We need a hospital courier robot: a self-driving machine with one locked compartment that takes blood samples and medicine between wards, lab and pharmacy, so nurses stop walking them. It carries 10 kg. That means at least 20 upright 16 mm blood tubes or, with those out, a box of 170 x 210 x 220 mm. It shares crowded corridors and lifts, so it has to turn on the spot inside a 600 mm circle, stay under 1.1 m tall and 55 kg empty, and not block the way while someone loads it. It should do 1 m/s, climb 7 degree ramps fully loaded, cross 10 mm sills and run 8 hours on a charge. It charges itself at our wall dock, whose two contacts sit 112 and 136 mm above the floor (29.4 V, up to 5 A).

Safety matters most. It must stop for people and at stair edges, hold on a ramp when power fails, and have an emergency stop that a standing person can hit. If it dies in a corridor, one nurse must be able to roll it away. People should see from any side that it's there. The compartment opens by itself within 5 seconds, never presses a hand harder than 100 N, and stays shut when someone pushes the door with 200 N. Spills stay inside, and everything gets wiped with ward disinfectant every shift.

Plan on about 1,000 a year. It's a mid-priced product: it should look clean and solid, but no money for show. We assemble and test ourselves and have a small machine shop. Around us are the usual suppliers: foundries, printing bureaus, moulders, sheet-metal and tube shops, extruders, rubber and foam converters, board assemblers and the drive catalogues.

**Design reasoning**

## What a loaded run asks

I size the drive at the limits: 55 kg plus 10 kg. On a 7 degree ramp, gravity pulls with 65 x 9.81 x sin 7° = 78 N, and rolling resistance of 0.02 adds 13 N. On two 165 mm wheels that is 91 x 0.0825 / 2 = 3.8 N m each to climb, and 3.2 N m each to hold.

Eight hours at an estimated average of 69 W take 552 Wh. A 25.2 V, 25 Ah pack holds 630 Wh.

## Choices that shape the robot

| Question | Chosen | Alternatives, and why they lose |
|---|---|---|
| Turning | Two driven wheels on the centreline, four casters | Driven wheels at one end: the turning centre leaves the body's centre, so the tail swings out |
| Keeping tyres on the floor | Caster bridges that rock and bear on the wheel carriers | Rigid casters: the driven wheels hang over a dip. Sprung wheels: the springs' force doesn't grow with load, so the casters take all 98 N of cargo |
| Opening | A curved door that sinks behind the front | A hinged door 292 mm wide swings that far into the corridor. A drawer carries the cargo past the casters, 154 mm from the axle |
| Structure | Plates and posts, with covers hung on them | A load-bearing shell ties cargo, door rails and sensors to moulding tolerances |

## Six wheels that share the weight

The base hangs on two bridges, whose pivot axes lie 96 mm either side of the axle line. Each bridge has its casters 58 mm outside the pivot and its tails 62 mm inside it, on cam followers in both wheel carriers. The tails therefore pass 58/120 = 48% of the hung weight to the tyres.

With 46 kg empty and 10 kg aboard (549 N), and about 78 N of that in the wheel units and 36 N in the bridges and casters, the tyres carry 0.48 x 435 + 78 = 287 N. That is over half, empty or laden, while the casters trail the way it drives.

Each carrier slides 7 mm up or down on two hardened 10 mm rods with four ball bushings. Both carriers can only move together, so the 366 mm track holds the body in roll.

The wheels are bought 24 V hub motors, 5 N m rated and 12 peak. They need no reducer, and their own bearings carry about 144 N each. A milled carrier and a steel cap grip the axle's flats.

## A door that stays inside the circle

The door travels 280 mm. That needs free height below the sill, so the sill lies at 642 mm and the electronics fill the space under the cargo.

A 600 rpm gearmotor turns a screw of 8 mm lead: 10 turns a second give 80 mm/s, or 3.5 s. Its 0.3 N m could push 0.3 x 2π / 0.008 = 236 N before friction, so the driver limits the current, for a push of about 50 N, and reverses when the door slows.

Two 12 mm ball rails on the front posts guide the door carrier. Sliders in the same posts hold the door's upper corners, so its top can't be levered out. Such a steep screw can be driven backwards, so a sprung bolt locks the carrier. Its bevel lets the door lock when pushed shut without power.

Behind the door, a moulded frame with a 15 mm lip keeps spills in, and a lift-out pan covers the floor.

## Stopping, and rolling when dead

Each wheel has a spring-applied 5 N m brake that grips when current fails. A safety relay with two contactors in series cuts drives, brakes and door. It listens to both stop buttons, both bumpers, the stair sensors, the release knob and the controller's heartbeat.

A pull knob below the left stop button opens both brakes through Bowden cables. Its 12.6 mm stroke turns the 60 mm levers by 12 degrees.

The brakes pull 2 x 5 / 0.0825 = 121 N, or 2.2 m/s² at 56 kg. From 0.3 m/s that is 21 mm of braking; with reaction time I allow 70 mm. On the sensor side, which leads when it drives, the stair sensors look at the floor 350 mm from the axis, outside every wheel.

## Pieces for 1,000 a year

| Pieces | Material | Process, and what it asks |
|---|---|---|
| Body and skirt halves, liner, door frame, pan, lamp carriers | ABS | Moulded: draft, even walls, openings with leaning edges |
| Cap, shield, door, service panel | PC-ABS | Moulded: gates on edges, mostly hidden |
| Light ring, side inserts, camera window | PC | Moulded |
| Base plate 5 mm, deck 4 mm, caster bridges, cargo shelf, door carrier, battery mounts, small plates | Steel S235 | Laser-cut, bent or tapped, zinc plated |
| Electronics shelf, top plate, most brackets | Aluminium 5052 | Laser-cut, bent; threads from pressed-in nuts |
| Lidar plate | Aluminium 6061 | Laser-cut |
| Wheel carriers, bearing blocks | Aluminium 6061 | Milled, main features in one set-up |
| Posts | Aluminium 6063 | Sawn 20 mm extrusion |
| Spacers; guide rods | Free-cutting steel; hardened shaft | Faced and tapped, all 168 mm long |
| Pivot blocks | Steel S235 | Sawn bar, drilled and tapped |
| Specimen rack and tier | Stainless 304 | Laser-cut, bent, spot-welded |
| Charging strips | Brass | Laser-cut, nickel plated |
| Pads and gasket; two boards | Foam; FR4 | Die-cut; etched and assembled |

Motors, casters, rails, screw, latch, battery, computers and sensors are bought. One lidar looks out of a slot above the ring, and a depth camera looks down ahead. Seven ultrasonic sensors catch glass and low objects.

## Wires that let the covers come off

Motor leads loop from the axles through grommets in the deck. Trunks climb the rear posts. All leads of the sensor-side skirt end in one blind-mate plug. The door-side skirt has only its bumper's lead, long enough for a hand to reach in and part its plug. The stop and release cables have loops, so that body half can be lifted away.

## Build and service order

1. Casters, wheel carriers, rods and spacers go on the base plate, then the battery tray and straps.
2. The deck follows with its posts, door motor and power units; then lamps and lidar.
3. Next come the electronics shelf, rails, door drive and cargo shelf.
4. Liner, pan, top plate, door and cap follow.
5. The battery slides in; ring, skirts and body halves close the robot.

Magnetic side inserts hide the body screws. A battery change needs the sensor-side skirt and one end plate off, which suits a technician, not a ward.

## Check against the brief

| Target | Verdict |
|---|---|
| 10 kg payload | To be tested on the whole frame |
| 20 tubes; box 170 x 210 x 220 mm | Met: 25 tubes; opening 230 mm wide, about 259 high, and the pan about 240 deep inside |
| 1 m/s | Met: the wheels allow 1.2 |
| 7 degree ramp, climb and hold | Torque met: 3.8 and 3.2 of 5 N m; grip to be tested; until the stance is wider, uphill starts must stay under 1.5 - 9.81 x sin 7° = 0.3 m/s² |
| 10 mm sill | To be tested: a caster pair with 131 N on it needs about 122 N of pull, where the motors give 121 rated, 291 peak; to climb it, each tyre then needs 144 x 0.039 = 5.6 N m, above the rated 5 but within the peak 12 |
| 8 hours | Not shown: 630 / 69 = 9.1 h, but the listed loads add up to about 64 W before driving and converter losses, so the average is to be measured; aged pack to be tested: below 552 / 630 = 88% of its capacity it falls short, and must be replaced or start larger |
| 600 mm circle, 1.1 m tall | Met: 520 mm over the bumper, about 983 mm |
| 55 kg | Estimated 46 kg before ballast; to be weighed |
| Dock contacts | Heights met: 112 and 136 mm; the strips lie 38 mm behind the bumper's face, so contact is to be tested; if your dock's contacts stand out less, the strips must move outward: please tell me their reach. Wired for 29.4 V and 5 A, a full charge takes at least 25 / 5 = 5 h |
| Clear corridor while loading | Met: the door stays inside |
| Door within 5 s, under 100 N | 3.5 s met; force to be tested |
| 200 N on the locked door | Not yet met: pushed at mid-door, 0.78 m up, the empty robot tips at about 46 x 9.81 x 0.139 / 0.78 = 80 N, since its casters trail 15 mm toward the door; the lock itself is to be tested |
| Stop for people and at stairs | Not yet met at stairs on the door side, nor surely for people or at stairs above 0.3 m/s; the rest to be tested, with each bumper's push on a shin. Lidar and camera stop it for people only through the navigation computer, and at 1 m/s a bumper acts too late, so a safety-rated scanner on the relay must be added |
| Emergency stop in reach | Met from both flanks, 760 mm up; with a single button, a person on the other flank would have to reach round the body |
| Rolled away dead | Brakes open without current; about 46 x 9.81 x 0.02 = 9 N, to be tested |
| Seen from any side | Met: the light ring runs all round |
| Spills, disinfectant | Not yet met: the door's felt pile and foam seal can't be wiped clean and must give way to smooth rubber; the rest to be tested, above all on the polycarbonate |
| Mid price | Not costed; quotes at 1,000 a year and your price limit are still needed |

The trade-offs are mine. A tall body on a small base is easily rocked: with the wheels braked, I estimate that 36 N at 900 mm lifts a caster pair. A full brake stop may lift the trailing casters, and starts must stay under 1.5 m/s². So casters and pivots must move outward within the 600 mm circle, with ballast low in the base and at most 55 kg empty, until that stop can't topple it and a push on the door rolls it back against its brakes before it tips; how far is to be worked out and tested, and it costs width and pull at sills. Standing fast against 200 N would take caster wheels that touch the floor 200 x 0.78 / (55 x 9.81) = 0.29 m from the axle, where the circle leaves them no room to swing. Above 0.3 m/s only the depth camera can see a stair in time. More stair sensors on the safety relay must look farther ahead: from 1 m/s braking alone takes 1² / (2 x 2.2) = 0.23 m, and what reaction time, ramps and ballast add is to be worked out. The door side has no obstacle sensors, so the robot only creeps that way, off its dock, behind a bumper on the safety relay. Only the controller reads the drop sensor there, so stair sensors on the relay must watch that side too.

The model that follows doesn't have these four changes yet: the wider stance with its ballast, the added stair sensors, the safety scanner and the smooth door seals. All hold up its release: please don't let the robot run among patients before they are built and tested.

design.py (build123d, millimetres) builds the pieces and their assembly, and ends with product, the parts list, where each made piece names the folder of its shop programs. Its other words: bodies: what moves as one, the first standing still; joins: how the copies of a body hold; joints: a tree, each at 0 in the pose drawn; after: joints that move first; holds_by: the pair that keeps a setting, or hand, or load; stops: copies that meet at the end of a range; loops: pins that close a linkage; couples: gears, screws, belts and cables; rolls: how it runs on the floor; cables: drawn only; order: each copy with the way it comes from, and how far; show: about six seconds of the product at work; along: threaded on before the wire is fixed; bends: pressed aside as the other moves; in_place: wound, tied or threaded where it sits; carries: the load of its use; yearly: how many are made in a year; spec: the ratings, loads, sizes and flows of such a product; drives: what moves each axis; tools: tool points with their payload; unit: two parts of one bought reducer or screw. Part 1 of 4:

FILE: design.py
"""Hospital courier robot: a round two-wheeled base, a light ring, and one locked compartment behind a sinking door.
The door faces -y. Lidar, depth camera and charging strips face +y, the sensor side.
The covers are cut from one skin, so their origin is the robot's axis at the floor."""
from functools import cache
from math import asin, cos, degrees, radians, sin, sqrt, tan

from build123d import *


SIDES = (1, -1)

# Skirt and light ring
HEM_Z, HEM_R, SKIRT_R, SKIRT_WALL = 35, 228, 245, 3.5
RING_R, RING_Z0, RING_Z1, RING_WALL, RING_LAP = 250, 222, 242, 2.5, 9
RING_KEY_W, RING_KEY_R, RING_LAND, RING_ROUND, RING_TAPE = 8, 232, 2.2, 1.5, (3, 1.5)
SEAM, COVER_PLAY, RING_PLAY = 0.2, 0.3, 0.8
RIM_CHAMFER = 1  # inside the skirt's rim: it clears the round at the root of the ring's lip
SHUT_OFF = 3.5  # the lean of an opening's edge, where the mould's halves shut on each other
SKIRT_SCREWS, SKIRT_TAB_W, SKIRT_TAB_T = [(-157, 140), (0, 212), (157, 140)], 20, 4
TAB_ROOT, TAB_DRAFT = 75, 0.55
LINK_X, LINK_PITCH, LINK, LINK_TAB_X = 216.5, 28, (12, 42), 220.5  # the halves are linked beside each wheel
PANEL_Y, PANEL_Z, PANEL_W, PANEL_H, PANEL_T = 213, 148, 150, 106, 3  # service panel
PANEL_SCREW_PITCH, PANEL_WINDOW = (136, 84), (122, 94)
SONAR_Z, SONAR_D, SONAR_ANGLES = 150, 20, (32, 48, 64, 116, 132, 148)
STAIR_Z, STAIR_ANGLES, STAIR_TILT = 108, (32, 64, 116, 148), 45  # the stair sensors look down and out, over the bumper
STAIR_PEG_D, STAIR_PEG_RISE, STAIR_DEPTH = 4, 16, 12
BUMPER_Z, BUMPER_H, BUMPER_R, BUMPER_ARC = 60, 25, RING_R + 10, 120  # it meets a wall before the ring does
BUMPER_LEAD_ANGLE, BUMPER_LEAD_HOLE = 40, 5
PLUG_X, PLUG_Y, PLUG_Z, PLUG, PLUG_NOSE, PLUG_PITCH = 115, 200, 188, (30, 20, 20), (25, 15, 10), 32  # the skirt's leads end in one plug
SOCKET_L, SOCKET_PITCH = 15, 44
SOCKET_Y = PLUG_Y - PLUG[2] - 0.5 - SOCKET_L / 2

# Body
BODY_R, FLARE_Z, BODY_WALL = 215, 560, 4
FLARE_R = ((FLARE_Z - RING_Z1) ** 2 + (SKIRT_R - BODY_R) ** 2) / (2 * (SKIRT_R - BODY_R))
SHOULDER_Z, SHOULDER_SLOPE, SHOULDER_ROUND_Z, SHOULDER_ROUND = 903, 14, 822, 60
SHIELD_HALF, SHIELD_TIP_Z, SHIELD_WIDEST_Z = 147, 416, 750
BEVEL_HALF, BEVEL_TIP_Z = 161, 360
DIP = [(0, 753), (50, 759), (90, 779), (117, 811), (136, 848), (154, 885), (174, 909), (194, 919), (212, 922)]
DIP_BEVEL_W, DIP_BEVEL_DEPTH = 9, 2.4
SLOT_Z, SLOT_R, SLOT_APEX_Y, SLOT_SWEEP, SLOT_DRAFT = 288, 16, 165, 33, 1.5
INSERT_Z0, INSERT_Z1, INSERT_W, INSERT_DEPTH, INSERT_T = 420, 785, 36, 1.5, 3.2
BODY_SCREW_Y, BODY_SCREW_ZS, BODY_SEAT_X, BODY_SCREW_X = 9.5, (518, 750), 209.5, 212.8
MAGNET_D, MAGNET_T, INSERT_GAP = 6, 2, 0.3  # each insert stands on four magnets, on the screws' heads

# Emergency stops, at hand height in a scoop of each flank, and the brake release below the left one
STOP_AT, RELEASE_DROP = (-183, 75, 760), 46
SCOOP_MARGIN, SCOOP_L, SCOOP_CORNER, SCOOP_FLARE, SCOOP_DRAFT = 29, 80, 24, 12, 2

# Shield and door
BLACK_WALL = 3
SHIELD_R, SHIELD_Z0, SHIELD_EDGE_X, SHIELD_FLANGE_X, SHIELD_FLANGE_Y = 206, 405, 152, 168, -122
SHIELD_SCREW_X, SHIELD_SCREW_ZS = 161, (480, 640, 800)
SILL_Z, DOORWAY_HALF, DOORWAY_CORNER_Z, BROW_HALF, BROW_Z = 642, 135, 898, 92, 925
DOOR_R, DOOR_CURL_Z, DOOR_LIP_R = 201, 896, 187
DOOR_HALF, DOOR_TOP_HALF, DOOR_Z0, DOOR_TRAVEL = 146, BROW_HALF + 10, 575, 280
DOOR_Z1 = SILL_Z + DOOR_TRAVEL
DOOR_LIP_W, DOOR_LAND = 3.5, [(118, -153.5), (130, -148), (141, -136), (150, -100)]  # the curl ends in a blunt land, along its top and (in x and y) both cut corners
DOOR_SCREW_X, DOOR_SCREW_ZS, DOOR_SEAT_Y = 80, (583, 602), -165
LUG_AT, LUG, LUG_END, LUG_DRAFT = (142.5, -112, 886), (2.4, 16), 7, 0.6  # a lug at each upper corner reaches back to a slider in the post

# Cap
CAP_WALL, CAP_Z0, CAP_RIM_Z, CAP_TONGUE_YS = 3.5, 745, 845, (110, 185)
CAP_R0, CAP_R1, CAP_CURL_Z, CAP_TOP_R, CAP_TOP_Z = 210.5, 209, 890, 191, 1000
ROOF_Z, ROOF_SLOPE, ROOF_EDGE = 950, 8, 7
BROW_RISE = [(-220, 25), (-110, 14), (0, 6), (110, 2), (220, 0)]  # y, height of the spine over the roof
BROW_SHAPE = [(0, 1), (40, 0.98), (80, 0.88), (120, 0.42), (160, 0.06), (200, 0), (240, 0)]  # x, share of that height
BROW_Y, BROW_R = -191, 320
BEZEL_Z, BEZEL_R, BEZEL_Y0, BEZEL_CORNER = 958, 180, 25, 24
SCREEN_Y, SCREEN_LIT, SCREEN_SIZE = 97, (155, 87), (166, 100, 7)
GASKET_T, GASKET_GAP = 3, 2  # squeezed by a third
SCREEN_SCREW_X, SCREEN_SCREW_YS, SCREEN_EAR = 55, (28, 167), 12
WINDOW_Z, WINDOW_W, WINDOW_H, WINDOW_CORNER, WINDOW_T, WINDOW_LAP = 868, 200, 100, 30, 1.5, 6
WINDOW_PLAY = 0.6  # room for the vestige of the gate on the pane's edge
CAP_SCREWS = [(s * 168, y) for s in SIDES for y in (-58, 4)]
REST_Y, REST_D, REST_WALL, REST_H, REST_DRAFT = 58, 18, 1.5, 50, 0.55  # two tubes under the bezel stand on the top plate, in line with the posts

# Bosses for thread-forming screws: outside, pilot and clearance diameters
BOSS = {2.9: (6, 2.3, 3.4), 4.2: (8.5, 3.35, 4.5)}
CLEARANCE = {3: 3.4, 4: 4.5, 5: 5.5, 6: 6.6}

# Drive wheels: 6.5 inch hub motors
WHEEL_R, WHEEL_W, WHEEL_X, RIM_R = 82.5, 46, 183, 64
AXLE_D, AXLE_FLATS, AXLE_END_X = 16, 14, 110
BRAKE_D, LINING_BORE, LINING_T = 84, 62, 1.5
LEVER_X, LEVER_R, LEVER, LEVER_SWING, SHEATH_D, SHEATH_RISE = 151, 60, (8, 3), 12, 5, 46  # the brake's hand release
RELEASE_STROKE, RELEASE_DEPTH = LEVER_R * radians(LEVER_SWING), 34

# Suspension. Each caster bridge is a rocker: the base hangs on its pivots, and its two tails bear on both wheel carriers.
ROD_X, ROD_Y, ROD_D, SLEEVE_D, WHEEL_TRAVEL = 130, 57, 10, 16, 7
CARRIER_W, CARRIER_H, CARRIER_DROP, SADDLE_L, SADDLE_Z, GROOVE_W = 32, 54, 18, 76, 6.5, 16.1
AXLE_CAP_L, AXLE_CAP_T, AXLE_SCREW_Y = 56, 8, 15
BUSH_D, BUSH_L, BUMP_D = 19, 29, 17  # two LM10UU on each rod
CARRIER_Z = WHEEL_R - CARRIER_DROP
PIVOT_Y, PIVOT_Z, PIVOT_D, PIVOT_SHOULDER, PIVOT_THREAD, PIVOT_FLOAT = 96, 56, 8, 8, 11, 0.5  # ISO 7379 8 x 8, M6
PIVOT_BUSH, PIVOT_FLANGE, PIVOT_BLOCK, PIVOT_PITCH = (10, 6), (15, 1), (15, 34, 20), 20
ROLLER_Y, ROLLER_Z, ROLLER_D, ROLLER_L, ROLLER_STUD, ROLLER_SHANK = 34, 75, 16, 12, 16, 8  # cam follower KR16: a plain 6 h7 shank, then M6
ROLLER_PLAY, ROLLER_RUN = 0.2, 8
LEAD_IN = 0.5

# Base
BASE_T, PLATE_T, BASE_Z, BASE_R, DECK_Z, DECK_R = 5, 4, HEM_Z + SKIRT_TAB_T, 222, 212, 236
BASE_TOP, DECK_TOP, EDGE_BREAK = BASE_Z + BASE_T, DECK_Z + PLATE_T, 0.4
PILLAR_L, SPACER_D, SPACER_PITCH, END_TAP, END_DRILL = DECK_Z - BASE_TOP, 12, (376, 194), 14, 18
BUMP_H = CARRIER_Z - WHEEL_TRAVEL - BASE_TOP
SLEEVE_Z = CARRIER_Z + 2 * BUSH_L + WHEEL_TRAVEL + BUMP_H
CASTER_X, CASTER_Y, CASTER_H, CASTER_R, CASTER_W, CASTER_TRAIL, CASTER_ROOM = 70, 154, 98, 37.5, 24, 15, 56  # as far out as they can swing inside the hem
CASTER_PLATE, CASTER_PLATE_T, CASTER_PITCH = 60, 3, 46
BRIDGE_HALF, BRIDGE_ROOT_Y, TAIL_END_Y, TAIL_H, PIVOT_EYE = 111, 108, 16, 30, 10
PIVOT_X, CARRIER_FLANK_X = BRIDGE_HALF + PIVOT_FLANGE[1] + PIVOT_FLOAT, ROD_X - CARRIER_W / 2
BATTERY, BATTERY_PLAY, BATTERY_Z = (160, 168, 100), 0.5, CASTER_H + BASE_T + 2  # it slides out level, over the caster bridge
BATTERY_SOCKET, BATTERY_SOCKET_X, BATTERY_SOCKET_Z = (26, 12, 18), 60, 72
PAD_T, PAD_GAP, BATTERY_PAD = 3, 2, (80, 32)  # the end plates squeeze the battery's pad by a third
TRAY_T, TRAY_HALF, TRAY_FOOT, TRAY_PITCH = 2, (BATTERY[1] + PAD_GAP) / 2, 19, (84, 192)
STRAP_W, STRAP_L, STRAP_Y, STRAP_SCREW_X = 32, 202, 45, 94
STRAP_H = BATTERY_Z + BATTERY[2] + BATTERY_PLAY - BASE_TOP
END_PLATE, END_PLATE_Z, END_SCREW_Z, END_PITCH = (86, 68), BATTERY_Z + 4, BATTERY_Z - 18, 56
DROP_Y, DROP_PITCH = 197, 46

# On the deck: place, case size and screw pitch of each unit
EAR_T, SOCKET_H = 2, 6
DRIVER_AT, DRIVER, DRIVER_PITCH = (0, 42), (126, 97, 31), (140, 60)
CONTACTORS, CONTACTOR, CONTACTOR_PITCH = [(104, -52), (76, -52)], (26, 32, 40), 46
RESISTOR_AT, RESISTOR, RESISTOR_PITCH = (84, -92), (28, 15, 14), 38
CHOPPER_AT, CHOPPER, CHOPPER_PITCH = (-144, 106), (36, 44, 22), 56
FUSE_AT, FUSE, FUSE_PITCH = (-78, -52), (22, 48, 24), 60
CONVERTER_X, CONVERTER_Y, CONVERTER, CONVERTER_PITCH = 180, -15, (44, 62, 22), 76
FAN_AT, FAN_W, FAN_T, FAN_PITCH = (-88, 140), 60, 15, 50
SPEAKER_AT, SPEAKER_W, SPEAKER_PITCH = (88, 140), 52, 42
POWER_BOARD_AT, POWER_BOARD, CONTROL_BOARD_AT, CONTROL_BOARD = (0, -51), (120, 72), (0, 0), (156, 76)
BOARD_T, BOARD_HOLE, BOARD_MARGIN, BOARD_CORNER, BOARD_LIFT = 1.6, 3.2, 4.5, 3, 8
GROMMET_HOLE, GROMMET_BORE, TRUNK_X, TRUNK_Y, SERVICE_Y, RISER_Y = 28, 23, 97, 6, 84, 116
TRUNK_D, CLIP_ZS = 19.2, (452, 492)
SHEATH_HOLE = 8
LAMP_R0, LAMP_R1, LAMP_H, LAMP_WALL, LAMP_ARC, LAMP_SCREW_R, LAMP_SCREW_ANGLES = 218, 231, 26, 2, 86, 223.5, (-33, 0, 33)
LAMP_ANGLES = range(45, 360, 90)

# Lidar
LIDAR_Y, LIDAR_W, LIDAR_H, LIDAR_SCAN = 175, 60, 86, 62.5
LIDAR_Z, LIDAR_PITCH, LEVEL_SCREWS = SLOT_Z - LIDAR_SCAN, 44, [(39, -22), (39, 20), (-39, 0)]

# Upper frame
SHEET_T, POST, POST_X, POST_YS = 2, 20, 132, (-85, 30)
POST_SLOT = [(3.1, 10), (3.1, 8.2), (5.5, 8.2), (5.5, 6.6), (2.8, 3.9)]  # 20 series, 6 mm slot
POST_CORE, POST_TAP = 4.2, 15
CORNER_LEG, CORNER_T, CORNER_HOLE = 28, 3, 18  # corner bracket 2028
POST_PLATE = (18, 24)
SHELF_Z, SHELF_Y1, CARGO_Z, TOP_Z, SHELF_FLANGE, SHELF_SCREW_DROP = 532, 160, 611, 916, 24, 14
CARGO_Y0, CARGO_Y1, UPSTAND_HALF, TOP_R, TOP_YS = -154, 84, 110, 190, (-100, 140)
POST_L, POST_FACE_Y, SHELF_HALF = TOP_Z - SHEET_T - DECK_TOP, POST_YS[0] - POST / 2, POST_X - POST / 2
BRACKET_T, BRACKET_BEND, BRACKET_LEG, BRACKET_HOLE_Z, BRACKET_TIP, DRIVER_HOLE = 3, 4, 30, 20, 17, 9
CLINCH = {3: (4.2, 6.3, 1.5), 4: (5.4, 7.9, 2), 5: (6.4, 8.7, 2)}  # hole, body, height
COMPUTER_AT, COMPUTER, VESA = (0, 101), (130, 116, 46), 100  # VESA 100
IMU_AT, IMU, IMU_PITCH = (62, -64), (36, 30, 14), 46
RELAY_AT, RELAY, RELAY_PITCH = (0, 0), (100, 70, 24), 114  # it hangs under the electronics shelf
PANEL_PC_AT, PANEL_PC, PANEL_PC_PITCH = (0, -45), (94, 62, 20), 74
RADIO_AT, RADIO, RADIO_PITCH, RADIO_SOCKET_XS = (-84, 25), (50, 60, 18), 62, (-12, 0, 12)
ANTENNA, ANTENNA_XS = (20, 100, 1), (-85, -20, 45)  # upright on the liner's back, clear of metal
CAMERA, CAMERA_Y, CAMERA_Z, CAMERA_TILT, CAMERA_PITCH, CAMERA_FOOT_Y, CAMERA_BRACKET_W = (90, 25, 25), 163, 874, 30, 45, 128, 60

# Compartment
FLOOR_Z, LIP_H, LIP_CORNER = SILL_Z - 25, 15, 3  # the floor is a well behind a lip, which the open door's curl covers
LINER_W, LINER_H, LINER_BACK_Y, LINER_WALL, LINER_CORNER, LINER_DRAFT = 222, 279, 93, 3, 16, 1
LINER_SCREW_X, LINER_SCREW_Z, LINER_PAD_Y = 60, -100, -45
FRAME_R, FRAME_HEAD_R, FRAME_KNEE_ZS, FRAME_WALL, FRAME_LAND, FRAME_GAP = 189, 177, (862, 886), 3.5, 2.3, 3
FRAME_HALF, FRAME_ZS, FRAME_RIB, FRAME_ROUND, JAMB_Y = 138, (FLOOR_Z - 6, 930), 2, 1.5, -145
HOOD_T, HOOD_PLAY, HOOD_DRAFT, HEAD_SEAL_T = 3, 0.8, 0.55, 5  # the shut door squeezes the seal by a quarter or more
MOUTH_W, MOUTH_Z1, MOUTH_CORNER = 230.4, 905.4, 19  # the liner's inside at its rim
PAN, PAN_Y, PAN_WALL, PAN_CORNER, PAN_DRAFT = (200, 248, 20), -36, 2, 12, 5  # it fills the floor, so it can't slide
RACK_W, RACK_D, RACK_H, RACK_T, RACK_FOOT, RACK_MOUNT = 172, 124, 45, 1.5, 22, (12, 4)
RACK_Z, TIER_Z, TIER_FLANGE = FLOOR_Z + PAN_WALL + RACK_MOUNT[1], 8, 14
TUBE_HOLE, TUBE_SEAT, TUBE_PITCH, TUBE_COUNTS = 17, 9, 23, (5, 5)  # for 16 mm blood tubes
BRUSH_W, BRUSH_PILE, BRUSH_ARC = 7, 2.5, 84  # the door presses the pile to 2
SIDE_BRUSH_ANGLE = BRUSH_ARC / 2 + 1.2

# Door drive
RAIL_W, RAIL_H, RAIL_PITCH, RAIL_HOLES, RAIL_BORE_DEPTH = 12, 8, 25, 15, 4.5  # MGN12
CARRIAGE, CARRIAGE_H, CARRIAGE_PITCH, CARRIAGE_TAP, CARRIAGE_Z = (27, 10, 45.4), 13, 20, 3.5, 545  # MGN12H
RAIL_L, RAIL_Z = RAIL_PITCH * RAIL_HOLES, CARRIAGE_Z - DOOR_TRAVEL / 2
RAIL_SCREW_ZS, RAIL_STOP_ZS, RAIL_STOP_T = [RAIL_PITCH * k for k in (-6, -3, 0, 3, 6)], (-7 * RAIL_PITCH, 7 * RAIL_PITCH), 3
YOKE_Y, YOKE_Z, YOKE_HALF, YOKE_FRONT_HALF, YOKE_EDGE_Z = POST_FACE_Y - CARRIAGE_H, 570, 148, 92, 552
SCREW_Y, SCREW_D, SCREW_LEAD, SCREW_Z0, JOURNAL_D = -137, 8, 8, 236, 5  # Tr8 x 8, its journals turned under the root
NUT_D, NUT_L, NUT_FLANGE_D, NUT_FLANGE_T, NUT_PITCH = 14, 20, 32, 6, 16
BEARING_D, BEARING_W, BEARING_RACE, BEARING_SEAT = 16, 5, 8.5, 15.99  # 625 in an N7 seat
BLOCK, BLOCK_CORNER, BLOCK_BORE, BLOCK_PITCH, BLOCK_TAP_PITCH, BLOCK_LIFT = (64, 30, 12), 4, 13, 50, 32, 35
MOTOR_D, MOTOR_PCD, MOTOR_BOSS_D, MOTOR_SHAFT_D, MOTOR_SHAFT_L = 37, 31, 12, 6, 21
COUPLING_D, COUPLING_L, COUPLING_Z, COUPLING_SET_ZS = 19, 25, 222, (5.5, 19.5)
FLAT, END_FLOAT = 0.5, 0.5
SLIDER, SLIDER_PLAY, SLIDER_TAP, GUIDE_W = (16, 3, 22), 0.1, 6, 20
LATCH, LATCH_Y, LATCH_PITCH, PLUNGER_D = (26, 40, 23), -73, (36, 26), 17
BOLT, BOLT_STROKE, BOLT_BEVEL = (8, 13), 8, 30
SWITCH_X, SWITCH_Y, SWITCH_RISE, SWITCH_GAP, SWITCH_SCREW_YS = -104, -93, 34, 1, (-80, -68)

# Service panel, in x and z
PANEL_SONAR_AT, POWER_AT, PORT_AT, ROCKER_AT, SONAR_COLLAR = (0, 174), (42, 174), (-42, 174), (49, 123), 2.3
STOP_HOLE, BUTTON_HOLE, ROCKER_HOLE = 22.5, 16.2, (12.8, 19.1)  # the round ones to IEC 60947-5-1
STRIP, STRIP_ZS, STRIP_RISE, STRIP_PITCH = (62, 12, 2), (112, 136), 4, 40

# Plugs on the two boards, from each board's middle
POWER_PLUGS = {"battery": (-50, 9), "drives": (50, 9), "logic": (-42, -26), "5 V": (-28, -26), "12 V": (-14, -26), "control": (14, -26), "charge": (38, -26)}
CONTROL_PLUGS = {"supply": (-60, -30), "door": (-42, -30), "latch": (-26, -30), "fan": (11, -30), "light": (23, -30),
                 "left brake": (34, -30), "right brake": (46, -30), "relay": (-60, 31), "low limit": (-45, 31), "high limit": (-31, 31),
                 "CAN": (-16, 31), "computer": (30, 31), "skirt": (52, 31), "rear drop": (72, 16), "front drop": (72, 1), "inertial": (72, -14)}


# ---- Shared sketches, places and features

def grid(pitch_x, pitch_y, x=0, y=0):
    """The four corners of a screw pattern."""
    return [(x + i * pitch_x / 2, y + j * pitch_y / 2) for i in SIDES for j in SIDES]


def polar(radius, angle):
    return radius * cos(radians(angle)), radius * sin(radians(angle))


def both_sides(half):
    """A symmetric outline from its right half."""
    return [*half, *[(-x, y) for x, y in reversed(half) if x]]


def facing(y):
    """An upright plane at y, drawn in x and z; it extrudes toward the door."""
    return Plane.XZ.offset(-y)


def outline(plane, points, corner=0, rounds=()):
    """A polygon. corner rounds all its corners; rounds: (point, radius) for single ones."""
    with BuildSketch(plane) as sketch:
        turning = sum(a[0] * b[1] - a[1] * b[0] for a, b in zip(points, [*points[1:], points[0]]))
        Polygon(*(points if turning > 0 else points[::-1]), align=None)
        if corner:
            fillet(sketch.vertices(), corner)
        for point, radius in rounds:
            fillet(sketch.vertices().sort_by_distance(point)[0], radius)
    return sketch.sketch


def rounded(plane, width, height, corner, x=0, y=0):
    with BuildSketch(plane) as sketch:
        with Locations((x, y)):
            RectangleRounded(width, height, corner)
    return sketch.sketch


def circles(plane, diameter, centres=((0, 0),)):
    with BuildSketch(plane) as sketch:
        with Locations(*centres):
            Circle(diameter / 2)
    return sketch.sketch


def turned(profile):
    """A body of revolution about z from (radius, z) corners."""
    with BuildPart() as part:
        revolve(outline(Plane.XZ, profile), Axis.Z)
    return part.part


def boss(screw, length, depth):
    """A drafted boss for a thread-forming screw, its face at z = 0 and its hole cored to depth."""
    outside, pilot, _ = BOSS[screw]
    draft = tan(radians(0.55))
    return turned([(pilot / 2, 0), (outside / 2, 0), (outside / 2 + length * draft, length), (0, length), (0, depth), (pilot / 2 - depth * draft, depth)])


def half_of(side):
    """All that lies on one side of the seam."""
    with BuildPart() as part:
        extrude(outline(facing(side * SEAM), both_sides([(300, 0), (300, 1100)])), 300, dir=(0, side, 0))
    return part.part


# ---- Skin. Each moulding is its outer form less its core.

SKIRT_ARC = ((RING_Z0 - HEM_Z) ** 2 + (SKIRT_R - HEM_R) ** 2) / (2 * (SKIRT_R - HEM_R))
SHOULDER = Plane((0, 0, SHOULDER_Z), (1, 0, 0), (0, -sin(radians(SHOULDER_SLOPE)), cos(radians(SHOULDER_SLOPE))))
BEZEL = Plane((0, 0, BEZEL_Z), (1, 0, 0), (0, -sin(radians(ROOF_SLOPE)), cos(radians(ROOF_SLOPE))))
SCREEN_BACK = CAP_WALL + GASKET_GAP + SCREEN_SIZE[2]
STOP_SEAT = Plane(STOP_AT, (0, 0, 1), (*polar(1, 180 - SCOOP_DRAFT), 0))
RELEASE_SEAT = Plane(STOP_SEAT.location * Pos(-RELEASE_DROP, 0))
RIGHT_STOP_SEAT = Plane((-STOP_AT[0], *STOP_AT[1:]), (0, 0, 1), (*polar(1, SCOOP_DRAFT), 0))
BUTTON_BORES = [(STOP_SEAT, STOP_HOLE), (RIGHT_STOP_SEAT, STOP_HOLE), (RELEASE_SEAT, BUTTON_HOLE)]


def body_radius(z):
    return BODY_R + FLARE_R - sqrt(FLARE_R ** 2 - max(FLARE_Z - z, 0) ** 2)


def skirt_place(angle, z):
    """On the skirt's outside, z pointing level and outward."""
    radius = SKIRT_R - SKIRT_ARC + sqrt(SKIRT_ARC ** 2 - (RING_Z0 - z) ** 2)
    return Plane((*polar(radius, angle), z), (0, 0, 1), (*polar(1, angle), 0))


SKIRT_SONARS, BUMPER_LEAD = [skirt_place(angle, SONAR_Z) for angle in SONAR_ANGLES], skirt_place(BUMPER_LEAD_ANGLE, BUMPER_Z)
DOOR_BUMPER_LEAD = skirt_place(BUMPER_LEAD_ANGLE + 180, BUMPER_Z)
STAIR_LEAN = degrees(asin((RING_Z0 - STAIR_Z) / SKIRT_ARC))  # square to the skirt
STAIR_PLACES = [Plane(skirt_place(angle, STAIR_Z).location * Rot(0, -STAIR_LEAN, 0)) for angle in STAIR_ANGLES]
SKIRT_BORES = [*[(place, SONAR_D) for place in SKIRT_SONARS + STAIR_PLACES], (BUMPER_LEAD, BUMPER_LEAD_HOLE),
               *[(Plane(place.location * Pos(STAIR_PEG_RISE, 0)), STAIR_PEG_D) for place in STAIR_PLACES]]


@cache
def skirt_skin(inset):
    with BuildPart() as part:
        with BuildSketch(Plane.XZ):
            with BuildLine():
                top, hem = (SKIRT_R - inset, RING_Z0), (HEM_R - inset, HEM_Z)
                TangentArc(top, hem, tangent=(0, -1))
                Polyline(hem, (0, HEM_Z), (0, RING_Z0), top)
            make_face()
        revolve(axis=Axis.Z)
    return part.part


def panel_pocket(grow):
    with BuildPart() as part:
        loft([rounded(facing(y), PANEL_W + 2 * g, PANEL_H + 2 * g, 8 + g, 0, PANEL_Z) for y, g in ((PANEL_Y - grow, SKIRT_WALL / 2 + grow), (PANEL_Y + 40, 4 + grow))])
        fillet(part.edges().group_by(Axis.Y)[0], SKIRT_WALL / 2 + grow)
    return part.part


@cache
def skirt_form(side):
    with BuildPart() as part:
        add(skirt_skin(0))
        add(half_of(side), mode=Mode.INTERSECT)
        if side > 0:
            add(panel_pocket(0), mode=Mode.SUBTRACT)
            extrude(rounded(facing(PANEL_Y), *PANEL_WINDOW, 5, 0, PANEL_Z), SKIRT_WALL, taper=3, mode=Mode.SUBTRACT)
            extrude(circles(facing(PANEL_Y), BOSS[2.9][1], grid(*PANEL_SCREW_PITCH, 0, PANEL_Z)), 8, mode=Mode.SUBTRACT)
    return part.part


def tab_section(x, y, reach):
    """Across a skirt tab, so far outward of its screw."""
    slope = tan(radians(TAB_DRAFT))
    half, low, high = SKIRT_TAB_W / 2 + reach * slope, HEM_Z + (TAB_ROOT - reach) * slope, BASE_Z + (reach - 6) * slope
    return outline(facing(y), [(x + u, z) for u, z in both_sides([(half, low), (half, high)])])


@cache
def skirt_core(side):
    with BuildPart() as part:
        add(skirt_skin(SKIRT_WALL))
        rim = SKIRT_R - SKIRT_WALL
        add(turned([(0, RING_Z0), (rim + RIM_CHAMFER, RING_Z0), (rim - RIM_CHAMFER, RING_Z0 - 2 * RIM_CHAMFER), (0, RING_Z0 - 2 * RIM_CHAMFER)]))
        add(half_of(side), mode=Mode.INTERSECT)
        for x, y in SKIRT_SCREWS + across(2 * LINK_TAB_X, 0, LINK_PITCH / 2):  # tabs under the base plate and the links
            loft([tab_section(x, side * (y + reach), reach) for reach in (-8, TAB_ROOT)], mode=Mode.SUBTRACT)
        if side > 0:
            add(panel_pocket(SKIRT_WALL), mode=Mode.SUBTRACT)
            fillet(part.edges(Select.NEW), SKIRT_WALL / 2)
            extrude(circles(facing(PANEL_Y), BOSS[2.9][0], grid(*PANEL_SCREW_PITCH, 0, PANEL_Z)), 8, taper=1, mode=Mode.SUBTRACT)
            with Locations(*[Plane((x, PLUG_Y, z), z_dir=(0, 1, 0)) for x, z in PLUG_SCREWS]):
                add(boss(2.9, 20, 10.5), mode=Mode.SUBTRACT)
    return part.part


def skirt(side):
    with BuildPart() as part:
        add(skirt_form(side))
        add(skirt_core(side), mode=Mode.SUBTRACT)
        extrude(circles(Plane.XY.offset(HEM_Z), CLEARANCE[4], [(x, side * y) for x, y in SKIRT_HOLES]), SKIRT_TAB_T, mode=Mode.SUBTRACT)
        for place, diameter in SKIRT_BORES if side > 0 else [(DOOR_BUMPER_LEAD, BUMPER_LEAD_HOLE)]:
            extrude(circles(place, diameter), 2 * SKIRT_WALL, both=True, mode=Mode.SUBTRACT)
    return part.part


def make_front_skirt():
    return skirt(-1)


def make_rear_skirt():
    return skirt(1)


def ring_section(inset):
    """The band that glows, with a lip behind the skirt and one behind the body."""
    low, high = SKIRT_R - SKIRT_WALL - COVER_PLAY - inset, SKIRT_R - BODY_WALL - COVER_PLAY - inset
    z0, z1, z_low, z_high = RING_Z0 + inset, RING_Z1 - RING_PLAY - inset, RING_Z0 - RING_LAP, RING_Z1 + RING_LAP
    lip_top = body_radius(z_high) - BODY_WALL - COVER_PLAY - inset
    band = [(low, z0 - 0.25), (SKIRT_R - inset, z0 + 0.5), (RING_R - inset, z0 + 3), (RING_R - inset, z1 - 3), (SKIRT_R - inset, z1 - 0.5), (high, z1)]
    if not inset:  # both lips are bevelled outside
        band = [(low, z_low + LEAD_IN), *band, (lip_top, z_high - LEAD_IN)]
    return [(0, z_low), (low + inset - RING_WALL, z_low), *band, (lip_top + inset - RING_WALL, z_high), (0, z_high)]


def ring_skin(inset):
    """Each bend of the wall is rounded, outside with one wall more than inside."""
    section, root, shoulder = ring_section(inset), RING_ROUND + inset, RING_ROUND + RING_WALL - inset
    band = [(r, z) for r, z in section if RING_Z0 - 1 < z < RING_Z1]
    with BuildPart() as part:
        revolve(outline(Plane.XZ, section, rounds=[(band[0], root), (band[2], shoulder), (band[3], shoulder), (band[5], root)]), Axis.Z)
        add(half_of(1), mode=Mode.INTERSECT)
    return part.part


def ring_form():
    with BuildPart() as part:
        add(ring_skin(0))
        with Locations((0, *ring_section(0)[-2])):  # a flat land for the gate
            Box(RING_KEY_W, 2 * RING_LAND, 2 * LEAD_IN, align=(Align.CENTER, Align.CENTER, Align.MAX))
    return part.part


def ring_core():
    with BuildPart() as part:
        add(ring_skin(RING_WALL))
        key = both_sides([(RING_KEY_W / 2 - 0.2, RING_KEY_R), (RING_KEY_W / 2 + 0.2, RING_R)])  # lies in a notch of the deck
        extrude(outline(Plane.XY.offset(RING_Z0 - RING_LAP), key), RING_WALL, mode=Mode.SUBTRACT)
    return part.part


def make_light_ring():
    with BuildPart() as part:
        add(ring_form())
        add(ring_core(), mode=Mode.SUBTRACT)
    return part.part


@cache
def body_skin(inset):
    with BuildPart() as part:
        with BuildSketch(Plane.XZ):
            with BuildLine():
                waist, foot = (BODY_R - inset, FLARE_Z), (SKIRT_R - inset, RING_Z1)
                TangentArc(waist, foot, tangent=(0, -1))
                Polyline(foot, (0, RING_Z1), (0, CAP_TOP_Z), (BODY_R - inset, CAP_TOP_Z), waist)
            make_face()
        revolve(axis=Axis.Z)
    return part.part


def shield_bevel(inset):
    """The scoop that leads the body down to the shield: wide under the tip, fading out at the shoulders."""
    def on_body(half, tip_z, angle, radius=None):
        x = half * sin(radians(max(-90, min(90, angle))))
        z = SHIELD_WIDEST_Z - (SHIELD_WIDEST_Z - tip_z) * cos(radians(angle))
        return Vector(x, -sqrt(((radius or body_radius(z)) - inset) ** 2 - x ** 2), z)

    sections = []
    for angle in range(-104, 105, 13):
        fade = max(abs(angle) - 65, 0) ** 2 / 260
        inner, outer = on_body(SHIELD_HALF, SHIELD_TIP_Z, angle, SHIELD_R + BODY_WALL + 0.6 + fade), on_body(BEVEL_HALF, BEVEL_TIP_Z, angle)
        a, b, out = inner + (inner - outer) * 0.4, outer + (outer - inner) * 0.4, Vector(0, -30, 0)
        b += Vector(0, -fade / 4, 0)
        sections.append(Face(Wire.make_polygon([a, b, b + out, a + out + (inner - outer).normalized() * 4])))
    with BuildPart() as part:
        loft(sections)
    return part.part


def shield_outline(y, grow):
    half = SHIELD_HALF + grow
    with BuildSketch(facing(y)) as sketch:
        with BuildLine():
            EllipticalCenterArc((0, SHIELD_WIDEST_Z), half, SHIELD_WIDEST_Z - SHIELD_TIP_Z + grow, start_angle=180, arc_size=180)
            for s in SIDES:
                top = (s * (half + SHOULDER_ROUND), SHOULDER_ROUND_Z + SHOULDER_ROUND - grow)
                Line((s * half, SHIELD_WIDEST_Z), (s * half, SHOULDER_ROUND_Z - grow))
                TangentArc((s * half, SHOULDER_ROUND_Z - grow), top, tangent=(0, 1))
                Line(top, (top[0], CAP_TOP_Z))
            Line((top[0], CAP_TOP_Z), (-top[0], CAP_TOP_Z))
        make_face()
    return sketch.sketch


def dip_outline(y, drop):
    with BuildSketch(facing(y)) as sketch:
        with BuildLine():
            edge = both_sides([(x, z - drop) for x, z in reversed(DIP)])
            Spline(*edge)
            Polyline(edge[0], (edge[0][0], CAP_TOP_Z), (edge[-1][0], CAP_TOP_Z), edge[-1])
        make_face()
    return sketch.sketch


def dip_bevel():
    """The blend along the body's rim, round the cap's tongue."""
    rim, sections = Edge.make_spline([Vector(p) for p in both_sides(DIP[::-1])]), []
    for k in range(41):
        at, way = rim @ (k / 40), rim % (k / 40)
        out = Vector(at.X, sqrt(BODY_R ** 2 - at.X ** 2)) / BODY_R
        edge = out * (BODY_R - DIP_BEVEL_DEPTH) + Vector(0, 0, at.Y)
        slope = Vector(way.X, -way.X * out.X / out.Y, way.Y).normalized().cross(out) * DIP_BEVEL_W + out * DIP_BEVEL_DEPTH
        a, b = edge - slope * 0.6, edge + slope * 1.5
        sections.append(Face(Wire.make_polygon([a, b, b + out * 8, a + out * 8])))
    with BuildPart() as part:
        loft(sections)
    return part.part


def stop_scoop(grow):
    """Runs out toward the sensor side, along the mould's draw; the button's head stands proud of the skin."""
    def plan(height, flare):
        margin = SCOOP_MARGIN + grow + flare
        corners = [(margin, -margin), (margin + 8, SCOOP_L + grow), (-RELEASE_DROP - margin, SCOOP_L + grow), (8 - RELEASE_DROP - margin, -margin)]
        return outline(STOP_SEAT.offset(height), corners, SCOOP_CORNER + grow + flare)

    with BuildPart() as part:
        loft([plan(-grow, -grow / 4), plan(40, SCOOP_FLARE)])
        fillet(part.faces().sort_by(Axis.X)[-1].edges(), BODY_WALL / 2 + grow)
        mirror(about=Plane.YZ)  # the right flank's scoop
    return part.part


def lidar_slot(grow):
    """A round-bottomed groove that sweeps back from the lidar to both seams."""
    radius, reach = SLOT_R + grow, 260
    with BuildPart() as part:
        with BuildSketch(Plane.YZ) as section:
            with BuildLine():
                y, z = SLOT_APEX_Y + SLOT_R - radius * sin(radians(SLOT_DRAFT)), radius * cos(radians(SLOT_DRAFT))
                mouth = z + reach * tan(radians(SLOT_DRAFT))
                ThreePointArc((y, SLOT_Z + z), (SLOT_APEX_Y - grow, SLOT_Z), (y, SLOT_Z - z))
                Polyline((y, SLOT_Z - z), (y + reach, SLOT_Z - mouth), (y + reach, SLOT_Z + mouth), (y, SLOT_Z + z))
            make_face()
        for s in SIDES:
            extrude(section.sketch, reach / cos(radians(SLOT_SWEEP)), dir=(s * cos(radians(SLOT_SWEEP)), -sin(radians(SLOT_SWEEP)), 0))
    return part.part


def insert_outline(x, grow):
    with BuildSketch(Plane.YZ.offset(x)) as sketch:
        with Locations((0, (INSERT_Z0 + INSERT_Z1) / 2)):
            SlotOverall(INSERT_Z1 - INSERT_Z0 + 2 * grow, INSERT_W + 2 * grow, rotation=90)
    return sketch.sketch


@cache
def insert_recess(side, hand):
    """Half of the recess for a side insert, with its two countersunk holes."""
    with BuildPart() as part:
        extrude(insert_outline(hand * (BODY_R - 10), 0), 120, dir=(hand, 0, 0))
        add(body_skin(INSERT_DEPTH), mode=Mode.SUBTRACT)
        add(half_of(side), mode=Mode.INTERSECT)
        hole, seat = CLEARANCE[4] / 2, BODY_SEAT_X - BODY_SCREW_X
        countersink = turned([(0, seat), (hole, seat), (hole, hole - 4.5), (4.5, 0), (4.6, 4), (0, 4)])  # ISO 10642 M4
        with Locations(*[Plane((hand * BODY_SCREW_X, side * BODY_SCREW_Y, z), z_dir=(hand, 0, 0)) for z in BODY_SCREW_ZS]):
            add(countersink)
    return part.part


@cache
def body_form(side):
    with BuildPart() as part:
        add(body_skin(0))
        add(half_of(side), mode=Mode.INTERSECT)
        split(bisect_by=SHOULDER, keep=Keep.BOTTOM)
        if side < 0:
            loft([shield_outline(-100, -1.5), shield_outline(-240, 1)], mode=Mode.SUBTRACT)
            add(shield_bevel(0), mode=Mode.SUBTRACT)
        else:
            loft([dip_outline(60, -3), dip_outline(230, 1)], mode=Mode.SUBTRACT)
            add(dip_bevel(), mode=Mode.SUBTRACT)
            add(lidar_slot(0), mode=Mode.SUBTRACT)
            add(stop_scoop(0), mode=Mode.SUBTRACT)
    return part.part


@cache
def body_core(side):
    with BuildPart() as part:
        add(body_skin(BODY_WALL))
        add(half_of(side), mode=Mode.INTERSECT)
        with Locations(*[(s * (BODY_SEAT_X + 5), 0, z) for s in SIDES for z in BODY_SCREW_ZS]):
            Box(10, 80, 14, mode=Mode.SUBTRACT)  # seats for the side brackets
        if side < 0:
            add(shield_bevel(BODY_WALL), mode=Mode.SUBTRACT)
            for x, z in SHIELD_SCREWS:
                with Locations(facing(SHIELD_FLANGE_Y).location * Pos(x, z)):
                    add(boss(2.9, 34, sqrt((body_radius(z) - BODY_WALL + 1) ** 2 - x ** 2) + SHIELD_FLANGE_Y), mode=Mode.SUBTRACT)
        else:
            for hollow in (stop_scoop, lidar_slot):
                add(hollow(BODY_WALL), mode=Mode.SUBTRACT)
                fillet(part.edges(Select.NEW), BODY_WALL / 2)
            x, y = LIDAR_W / 2 + 1.5, LIDAR_Y + LIDAR_W / 2 + 2  # the lidar stands in a notch of the slot
            notch = both_sides([(x + 100 * tan(radians(SHUT_OFF)), y - 100), (x, y)])
            extrude(outline(Plane.XY.offset(SLOT_Z), notch, 5), 30, both=True)
    return part.part


def body(side):
    with BuildPart() as part:
        add(body_form(side))
        add(body_core(side), mode=Mode.SUBTRACT)
        for hand in SIDES:
            add(insert_recess(side, hand), mode=Mode.SUBTRACT)
        for seat, diameter in BUTTON_BORES if side > 0 else ():
            extrude(circles(seat, diameter), -2 * BODY_WALL, mode=Mode.SUBTRACT)
    return part.part


def make_front_body():
    return body(-1)


def make_rear_body():
    return body(1)


def insert_form():
    with BuildPart() as part:
        extrude(insert_outline(BODY_R - 10, -COVER_PLAY), 30)
        add(body_skin(INSERT_DEPTH - INSERT_T), rotation=(0, 0, 180), mode=Mode.INTERSECT)
    return part.part


def insert_core():
    with BuildPart() as part:
        add(body_skin(INSERT_DEPTH - INSERT_GAP), rotation=(0, 0, 180))
        extrude(circles(Plane.YZ.offset(BODY_SCREW_X + MAGNET_T), MAGNET_D + 0.2, BODY_SCREWS), -2 * MAGNET_T)
    return part.part


def make_side_insert():
    with BuildPart() as part:
        add(insert_form())
        add(insert_core(), mode=Mode.SUBTRACT)
    return part.part


def shield_plan(inset, z):
    """Seen from above: the curved face, a return at each edge, and the flanges."""
    radius, edge_x, flange_y = SHIELD_R - inset, SHIELD_EDGE_X - inset, SHIELD_FLANGE_Y + inset
    edge_y, end_x = -sqrt(radius ** 2 - edge_x ** 2), SHIELD_FLANGE_X + 20 * inset
    with BuildSketch(Plane.XY.offset(z)) as sketch:
        with BuildLine():
            ThreePointArc((-edge_x, edge_y), (0, -radius), (edge_x, edge_y))
            Polyline(*both_sides([(edge_x, edge_y), (edge_x + 2, flange_y), (end_x, flange_y), (end_x, flange_y + 10)]))
        make_face()
        for x, corner in ((edge_x, 1.5 * BLACK_WALL - inset), (edge_x + 2, BLACK_WALL / 2 + inset)):
            fillet([v for v in sketch.vertices() if abs(abs(v.X) - x) < 0.001], corner)
    return sketch.sketch


@cache
def shield_form():
    with BuildPart() as part:
        extrude(shield_plan(0, SHIELD_Z0 - 10), CAP_RIM_Z - SHIELD_Z0 + 20)
        views = []
        for y, draft in ((-100, 0), (-210, 2)):
            top = CAP_RIM_Z - draft
            half = [(60, SHIELD_Z0 + draft), (SHIELD_FLANGE_X + 2, SHIELD_Z0 + 55 + draft), (SHIELD_FLANGE_X + 2, top),
                    (DOORWAY_HALF - 1 + draft, top), (DOORWAY_HALF - 1 + draft, SILL_Z + 2 - draft)]
            views.append(outline(facing(y), both_sides(half), 2))
        loft(views, mode=Mode.INTERSECT)
        extrude(circles(facing(SHIELD_FLANGE_Y), BOSS[2.9][2], SHIELD_SCREWS), -BLACK_WALL, mode=Mode.SUBTRACT)
    return part.part


def shield_core():
    with BuildPart() as part:
        extrude(shield_plan(BLACK_WALL, SHIELD_Z0 - 60), CAP_RIM_Z - SHIELD_Z0 + 120)
    return part.part


def make_shield():
    with BuildPart() as part:
        add(shield_form())
        add(shield_core(), mode=Mode.SUBTRACT)
    return part.part


def gate_land(radius, z):
    """A tab under the middle of a curved panel's hidden edge, where its gate is cut"""
    with BuildPart() as part:
        extrude(rounded(facing(0.2 - radius), 12, 4, 1, 0, z), -2 * BLACK_WALL)
    return part.part


def door_skin(inset, z0):
    """A cylinder whose top curls in under the brow, and over the compartment's lip when the door is down."""
    with BuildPart() as part:
        with BuildSketch(Plane.XZ):
            with BuildLine():
                curl = ((DOOR_Z1 - DOOR_CURL_Z) ** 2 + (DOOR_R - DOOR_LIP_R) ** 2) / (2 * (DOOR_R - DOOR_LIP_R))
                lip = CenterArc((DOOR_R - curl, DOOR_CURL_Z), curl - inset, 0, 80) @ 1
                Polyline(lip, (0, lip.Y), (0, z0), (DOOR_R - inset, z0), (DOOR_R - inset, DOOR_CURL_Z))
            make_face()
        revolve(axis=Axis.Z)
    return part.part


@cache
def door_form():
    with BuildPart() as part:
        add(door_skin(0, DOOR_Z0 - 10))
        views = [outline(facing(y), both_sides([(DOOR_HALF + g, DOOR_Z0 - g), (DOOR_HALF + g, DOORWAY_CORNER_Z + g), (DOOR_TOP_HALF + g, DOOR_Z1 + g)]), 8)
                 for y, g in ((-100, 0.6), (-210, -0.6))]
        loft(views, mode=Mode.INTERSECT)
        add(gate_land(DOOR_R, DOOR_Z0))
    return part.part


@cache
def door_core():
    with BuildPart() as part:
        add(door_skin(BLACK_WALL, DOOR_Z0 - 60))
        extrude(circles(Plane.XY.offset(DOOR_CURL_Z), 2 * (DOOR_LIP_R - DOOR_LIP_W)), CAP_TOP_Z - DOOR_CURL_Z)
        extrude(outline(Plane.XY.offset(DOOR_CURL_Z), both_sides(DOOR_LAND)), CAP_TOP_Z - DOOR_CURL_Z)
        with Locations(*[facing(DOOR_SEAT_Y).location * Pos(x, z) for x, z in DOOR_SCREWS]):
            add(boss(4.2, 22, 15), mode=Mode.SUBTRACT)
        x, y, z = LUG_AT
        for s in SIDES:
            loft([rounded(facing(y - reach), *(size + 2 * reach * tan(radians(LUG_DRAFT)) for size in LUG), 0.5, s * (x + LUG[0] / 2), z) for reach in (-LUG_END, 30)], mode=Mode.SUBTRACT)
    return part.part


def make_door():
    with BuildPart() as part:
        add(door_form())
        add(door_core(), mode=Mode.SUBTRACT)
        extrude(circles(Plane.YZ, CLEARANCE[3], [LUG_AT[1:]]), DOOR_HALF, both=True, mode=Mode.SUBTRACT)
    return part.part


@cache
def cap_side(inset):
    with BuildPart() as part:
        with BuildSketch(Plane.YZ):
            with BuildLine():
                foot, knee, top = (inset - CAP_R0 - 0.1, CAP_Z0 - 10), (inset - CAP_R1, CAP_CURL_Z), (inset - CAP_TOP_R, CAP_TOP_Z)
                wall = Line(foot, knee)
                TangentArc(knee, top, tangent=wall % 1)
                Polyline(top, (0, CAP_TOP_Z), (0, foot[1]), foot)
            make_face()
        revolve(axis=Axis.Z)
    return part.part


def roof_section(y, rise, inset):
    with BuildSketch(facing(y)) as sketch:
        with BuildLine():
            z = ROOF_Z + y * tan(radians(ROOF_SLOPE)) - inset
            crown = both_sides([(x, z + rise * share) for x, share in reversed(BROW_SHAPE)])
            Spline(*crown)
            Polyline(crown[0], (crown[0][0], CAP_TOP_Z + 20), (crown[-1][0], CAP_TOP_Z + 20), crown[-1])
        make_face()
    return sketch.sketch

def bezel_outline(depth, grow):
    with BuildSketch(BEZEL.offset(-depth)) as sketch:
        Circle(BEZEL_R + grow)
        with Locations((0, BEZEL_Y0 - grow)):
            Rectangle(500, 500, align=(Align.CENTER, Align.MAX), mode=Mode.SUBTRACT)
        fillet(sketch.vertices(), BEZEL_CORNER + grow)
    return sketch.sketch


def bezel(inset):
    with BuildPart() as part:
        loft([bezel_outline(inset, -inset), bezel_outline(inset + 11, 6 - inset)])
        if inset:
            fillet(part.faces().sort_by(Axis(BEZEL.origin, BEZEL.z_dir))[-1].edges(), CAP_WALL / 2)
    return part.part


@cache
def cap_wall(inset):
    with BuildPart() as part:
        add(cap_side(inset))
        with Locations(Location((0, BROW_Y + BROW_R, BROW_Z), (0, 0, 90))):  # the brow is flatter than the body
            Cone(BROW_R - inset + 12, BROW_R - inset - 12, 400, mode=Mode.INTERSECT)
    return part.part


@cache
def cap_skin(inset):
    with BuildPart() as part:
        add(cap_wall(inset))
        loft([roof_section(y, rise, inset) for y, rise in BROW_RISE], mode=Mode.SUBTRACT)
        fillet(part.faces().filter_by(GeomType.BSPLINE).sort_by(SortBy.AREA)[-1].edges(), ROOF_EDGE - inset)
        add(bezel(inset))
        if not inset:
            fillet(part.edges(Select.NEW), CAP_WALL / 2)
    return part.part


def window_outline(y, grow):
    return rounded(facing(y), WINDOW_W + 2 * grow, WINDOW_H + 2 * grow, WINDOW_CORNER + grow, 0, WINDOW_Z)


@cache
def window_recess():
    """The camera's opening, with a ledge for its pane."""
    with BuildPart() as ledge:
        extrude(window_outline(150, 0), -120)
        add(cap_side(WINDOW_T), mode=Mode.SUBTRACT)
    with BuildPart() as part:
        extrude(window_outline(150, -WINDOW_LAP), -120)
        add(cap_side(CAP_WALL), mode=Mode.SUBTRACT)
        add(ledge.part)
    return part.part


def screen_ear_z(y):
    """Top of the screen bracket's level ear at that screw row."""
    bend_y = y + (SCREEN_EAR if y < SCREEN_Y else -SCREEN_EAR)
    return BEZEL_Z + bend_y * tan(radians(ROOF_SLOPE)) - SCREEN_BACK / cos(radians(ROOF_SLOPE))


@cache
def cap_core():
    with BuildPart() as part:
        add(cap_skin(CAP_WALL))
        feet = [(x, y, TOP_Z, 4.2, ROOF_Z - TOP_Z - 5 + y * tan(radians(ROOF_SLOPE))) for x, y in CAP_SCREWS]
        feet += [(s * SCREEN_SCREW_X, y, screen_ear_z(y), 2.9, 8.2) for s in SIDES for y in SCREEN_SCREW_YS]
        for x, y, z, screw, depth in feet:
            with Locations((x, y, z)):
                add(boss(screw, 50, depth), mode=Mode.SUBTRACT)
        outer, inner, draft = REST_D / 2, REST_D / 2 - REST_WALL, REST_H * tan(radians(REST_DRAFT))
        rest = turned([(inner, 0), (outer, 0), (outer + draft, REST_H), (inner - draft, REST_H)])
        with Locations(*[(s * POST_X, REST_Y, TOP_Z) for s in SIDES]):
            add(rest, mode=Mode.SUBTRACT)
        rim = [(-300, CAP_RIM_Z), (CAP_TONGUE_YS[0], CAP_RIM_Z), (CAP_TONGUE_YS[1], CAP_Z0), (300, CAP_Z0), (300, CAP_Z0 - 60), (-300, CAP_Z0 - 60)]
        extrude(outline(Plane.YZ, rim), 300, both=True)
        jamb = [(DOORWAY_HALF + (CAP_RIM_Z - z) * tan(radians(SHUT_OFF)), z) for z in (CAP_RIM_Z - 20, DOORWAY_CORNER_Z)]  # it leans
        doorway = both_sides([*jamb, (BROW_HALF, BROW_Z)])
        extrude(outline(facing(-120), doorway, 10), 180)
    return part.part


@cache
def cap_form():
    with BuildPart() as part:
        add(cap_skin(0))
        extrude(rounded(BEZEL.offset(-CAP_WALL), *SCREEN_LIT, 2, 0, SCREEN_Y), CAP_WALL + 1, taper=-30, mode=Mode.SUBTRACT)
    return part.part


def make_cap():
    with BuildPart() as part:
        add(cap_form())
        add(cap_core(), mode=Mode.SUBTRACT)
        add(window_recess(), mode=Mode.SUBTRACT)
    return part.part


def window_form():
    with BuildPart() as part:
        extrude(window_outline(150, -WINDOW_PLAY), -80)
        add(cap_side(0), mode=Mode.INTERSECT)
    return part.part


def make_camera_window():
    with BuildPart() as part:
        add(window_form())
        add(cap_side(WINDOW_T), mode=Mode.SUBTRACT)
    return part.part


def liner_tub(grow, depth):
    """Open toward -y; the origin is in the middle of the back wall's inside."""
    flare = depth * tan(radians(LINER_DRAFT)) + grow
    with BuildPart() as part:
        extrude(rounded(facing(-depth), LINER_W + 2 * flare, LINER_H + 2 * flare, LINER_CORNER + flare), -depth - grow, taper=LINER_DRAFT)
        fillet(part.edges().group_by(Axis.Y)[-1], 8 + grow)
    return part.part


def liner_form():
    with BuildPart() as part:
        add(liner_tub(LINER_WALL, LINER_BACK_Y + FRAME_R + 10))
        extrude(circles(Plane.XZ, CLEARANCE[4], LINER_SCREWS), -LINER_WALL, mode=Mode.SUBTRACT)
    return part.part


def frame_skin(inset):
    """The door frame's face follows the door; its head stands back, so that the door's curl passes."""
    low, high = FRAME_R - inset, FRAME_HEAD_R - inset
    return turned([(0, SHELF_Z), (low, SHELF_Z), (low, FRAME_KNEE_ZS[0]), (high, FRAME_KNEE_ZS[1]), (high, CAP_TOP_Z), (0, CAP_TOP_Z)])


def liner_core():
    with BuildPart() as part:
        extrude(rounded(facing(-LINER_BACK_Y - 80), LINER_W + 90, LINER_H + 90, 4), 160)
        add(LINER_PLACE.inverse() * frame_skin(FRAME_LAND), mode=Mode.SUBTRACT)  # the rim lies in the door frame's rebate
        add(liner_tub(0, LINER_BACK_Y + FRAME_R + 20))
    return part.part


def make_liner():
    with BuildPart() as part:
        add(liner_form())
        add(liner_core(), mode=Mode.SUBTRACT)
    return part.part


def frame_prism(half, z0, z1, corner, draft=0, low_corner=0):
    """Through the door frame along y; it has these sizes at the jambs, and narrows toward the door by its draft."""
    reach = 55 if draft >= 0 else -55
    grow = reach * tan(radians(draft))
    with BuildPart() as part:
        with BuildSketch(facing(JAMB_Y + reach)):
            with Locations((0, (z0 + z1) / 2)):
                Rectangle(2 * (half + grow), z1 - z0 + 2 * grow)
        extrude(amount=2 * reach, taper=abs(draft))
        for row, radius in ((0, low_corner or corner), (-1, corner)):
            fillet(part.edges().filter_by_position(Axis.Y, JAMB_Y - 10, JAMB_Y + 10).group_by(Axis.Z, tol_digits=2)[row], radius)
    return part.part


def over_door(rise, draft):
    """The room behind the brow that lies above the hood's underside, raised by rise. It follows the door's top edge and corners."""
    with BuildPart() as part:
        views = []
        for reach in (55, -55):
            lift = BROW_Z - DOOR_Z1 + rise - reach * tan(radians(draft))
            views.append(outline(facing(JAMB_Y + reach), both_sides([(DOOR_TOP_HALF, DOOR_Z1 + lift), (DOOR_HALF, DOORWAY_CORNER_Z + lift), (DOOR_HALF, ROOF_Z)])))
        loft(views)
    return part.part


def frame_hood():
    """Reaches over the shut door to the brow."""
    with BuildPart() as part:
        add(over_door(0, HOOD_DRAFT))
        add(over_door(HOOD_T, -HOOD_DRAFT), mode=Mode.SUBTRACT)
        add(cap_wall(CAP_WALL + HOOD_PLAY), mode=Mode.INTERSECT)
    return part.part


@cache
def frame_form():
    z0, z1 = FRAME_ZS
    skin, border = frame_skin(0), frame_prism(FRAME_HALF, z0, z1, 8, 0.6)
    with BuildPart() as part:
        extrude(circles(Plane.XY.offset(z0 - 10), 2 * (DOOR_R - BLACK_WALL - FRAME_GAP)), z1 - z0 + 10)  # the rib along sill and jambs
        add(frame_prism(FRAME_HALF - FRAME_RIB, z0 + FRAME_RIB + 0.6, z1, 6, -0.6), mode=Mode.SUBTRACT)
        add(over_door(HOOD_T / 2, 0), mode=Mode.SUBTRACT)
        add(skin)
        add(frame_hood())
        add(border, mode=Mode.INTERSECT)
        roots = [e for e in part.edges() if skin.shell().distance_to(e @ 0.5) < 0.01 < border.shell().distance_to(e @ 0.5)]  # of rib and hood, and both knees
        fillet(roots, FRAME_ROUND)
        add(gate_land(FRAME_R, z0))
    return part.part


@cache
def frame_core():
    seat = LINER_WALL + COVER_PLAY
    with BuildPart() as part:
        add(frame_prism(MOUTH_W / 2 + seat, FLOOR_Z - seat, MOUTH_Z1 + seat, MOUTH_CORNER + seat))
        add(frame_skin(FRAME_LAND), mode=Mode.INTERSECT)
        add(frame_skin(FRAME_WALL))
        add(frame_prism(MOUTH_W / 2, FLOOR_Z + LIP_H, MOUTH_Z1 - 2, MOUTH_CORNER, SHUT_OFF, LIP_CORNER))
    return part.part


def make_door_frame():
    """Bonded on the liner's rim: its lip keeps spills in, its rib closes the slot behind the door to 3 mm, and its hood carries the head seal"""
    with BuildPart() as part:
        add(frame_form())
        add(frame_core(), mode=Mode.SUBTRACT)
    return part.part


def pan_dish(inset):
    with BuildPart() as part:
        extrude(rounded(Plane.XY.offset(PAN[2]), PAN[0] - 2 * inset, PAN[1] - 2 * inset, PAN_CORNER - inset), inset - PAN[2], taper=PAN_DRAFT)
        fillet(part.edges().group_by(Axis.Z)[0], 2 * PAN_WALL - inset)
    return part.part


def pan_core():
    r, rim = RACK_MOUNT[0] / 2, PAN_WALL + RACK_MOUNT[1] - 1
    with BuildPart() as part:
        add(pan_dish(PAN_WALL))
        with Locations(*RACK_FEET):  # a socket for each foot of the rack
            add(turned([(r - 0.3, 0), (r + 1.6, 0), (r + 1.3, rim), (r + 0.1, rim)]), mode=Mode.SUBTRACT)
    return part.part


def make_spill_pan():
    """Lies between the liner's walls and the lip, and lifts out to be washed."""
    with BuildPart() as part:
        add(pan_dish(0))
        add(pan_core(), mode=Mode.SUBTRACT)
    return part.part


def strip_pedestals(y, shrink):
    with BuildPart() as part:
        with BuildSketch(facing(y)):
            with Locations(*[(0, z) for z in STRIP_ZS]):
                SlotOverall(STRIP[0] + 6 - 2 * shrink, STRIP[1] + 6 - 2 * shrink)
        extrude(amount=-STRIP_RISE, taper=10)
    return part.part


def panel_form():
    with BuildPart() as part:
        with BuildSketch(facing(PANEL_Y)):
            with Locations((0, PANEL_Z)):
                RectangleRounded(PANEL_W, PANEL_H, 8)
            with Locations(ROCKER_AT):
                Rectangle(*ROCKER_HOLE, mode=Mode.SUBTRACT)
            holes({BUTTON_HOLE: [POWER_AT, PORT_AT], BOSS[2.9][2]: grid(*PANEL_SCREW_PITCH, 0, PANEL_Z)})
        extrude(amount=-PANEL_T)
        add(strip_pedestals(PANEL_Y + PANEL_T, 0))
        extrude(circles(facing(PANEL_Y + PANEL_T), SONAR_D + 5, [PANEL_SONAR_AT]), -SONAR_COLLAR, taper=5)
        extrude(circles(facing(PANEL_Y + PANEL_T + SONAR_COLLAR), SONAR_D + 0.2, [PANEL_SONAR_AT]), PANEL_T + SONAR_COLLAR, taper=1, mode=Mode.SUBTRACT)
        extrude(circles(facing(PANEL_Y), CLEARANCE[3], STRIP_STUDS), -PANEL_T - STRIP_RISE, mode=Mode.SUBTRACT)
    return part.part


def panel_core():
    return strip_pedestals(PANEL_Y, 2.5)
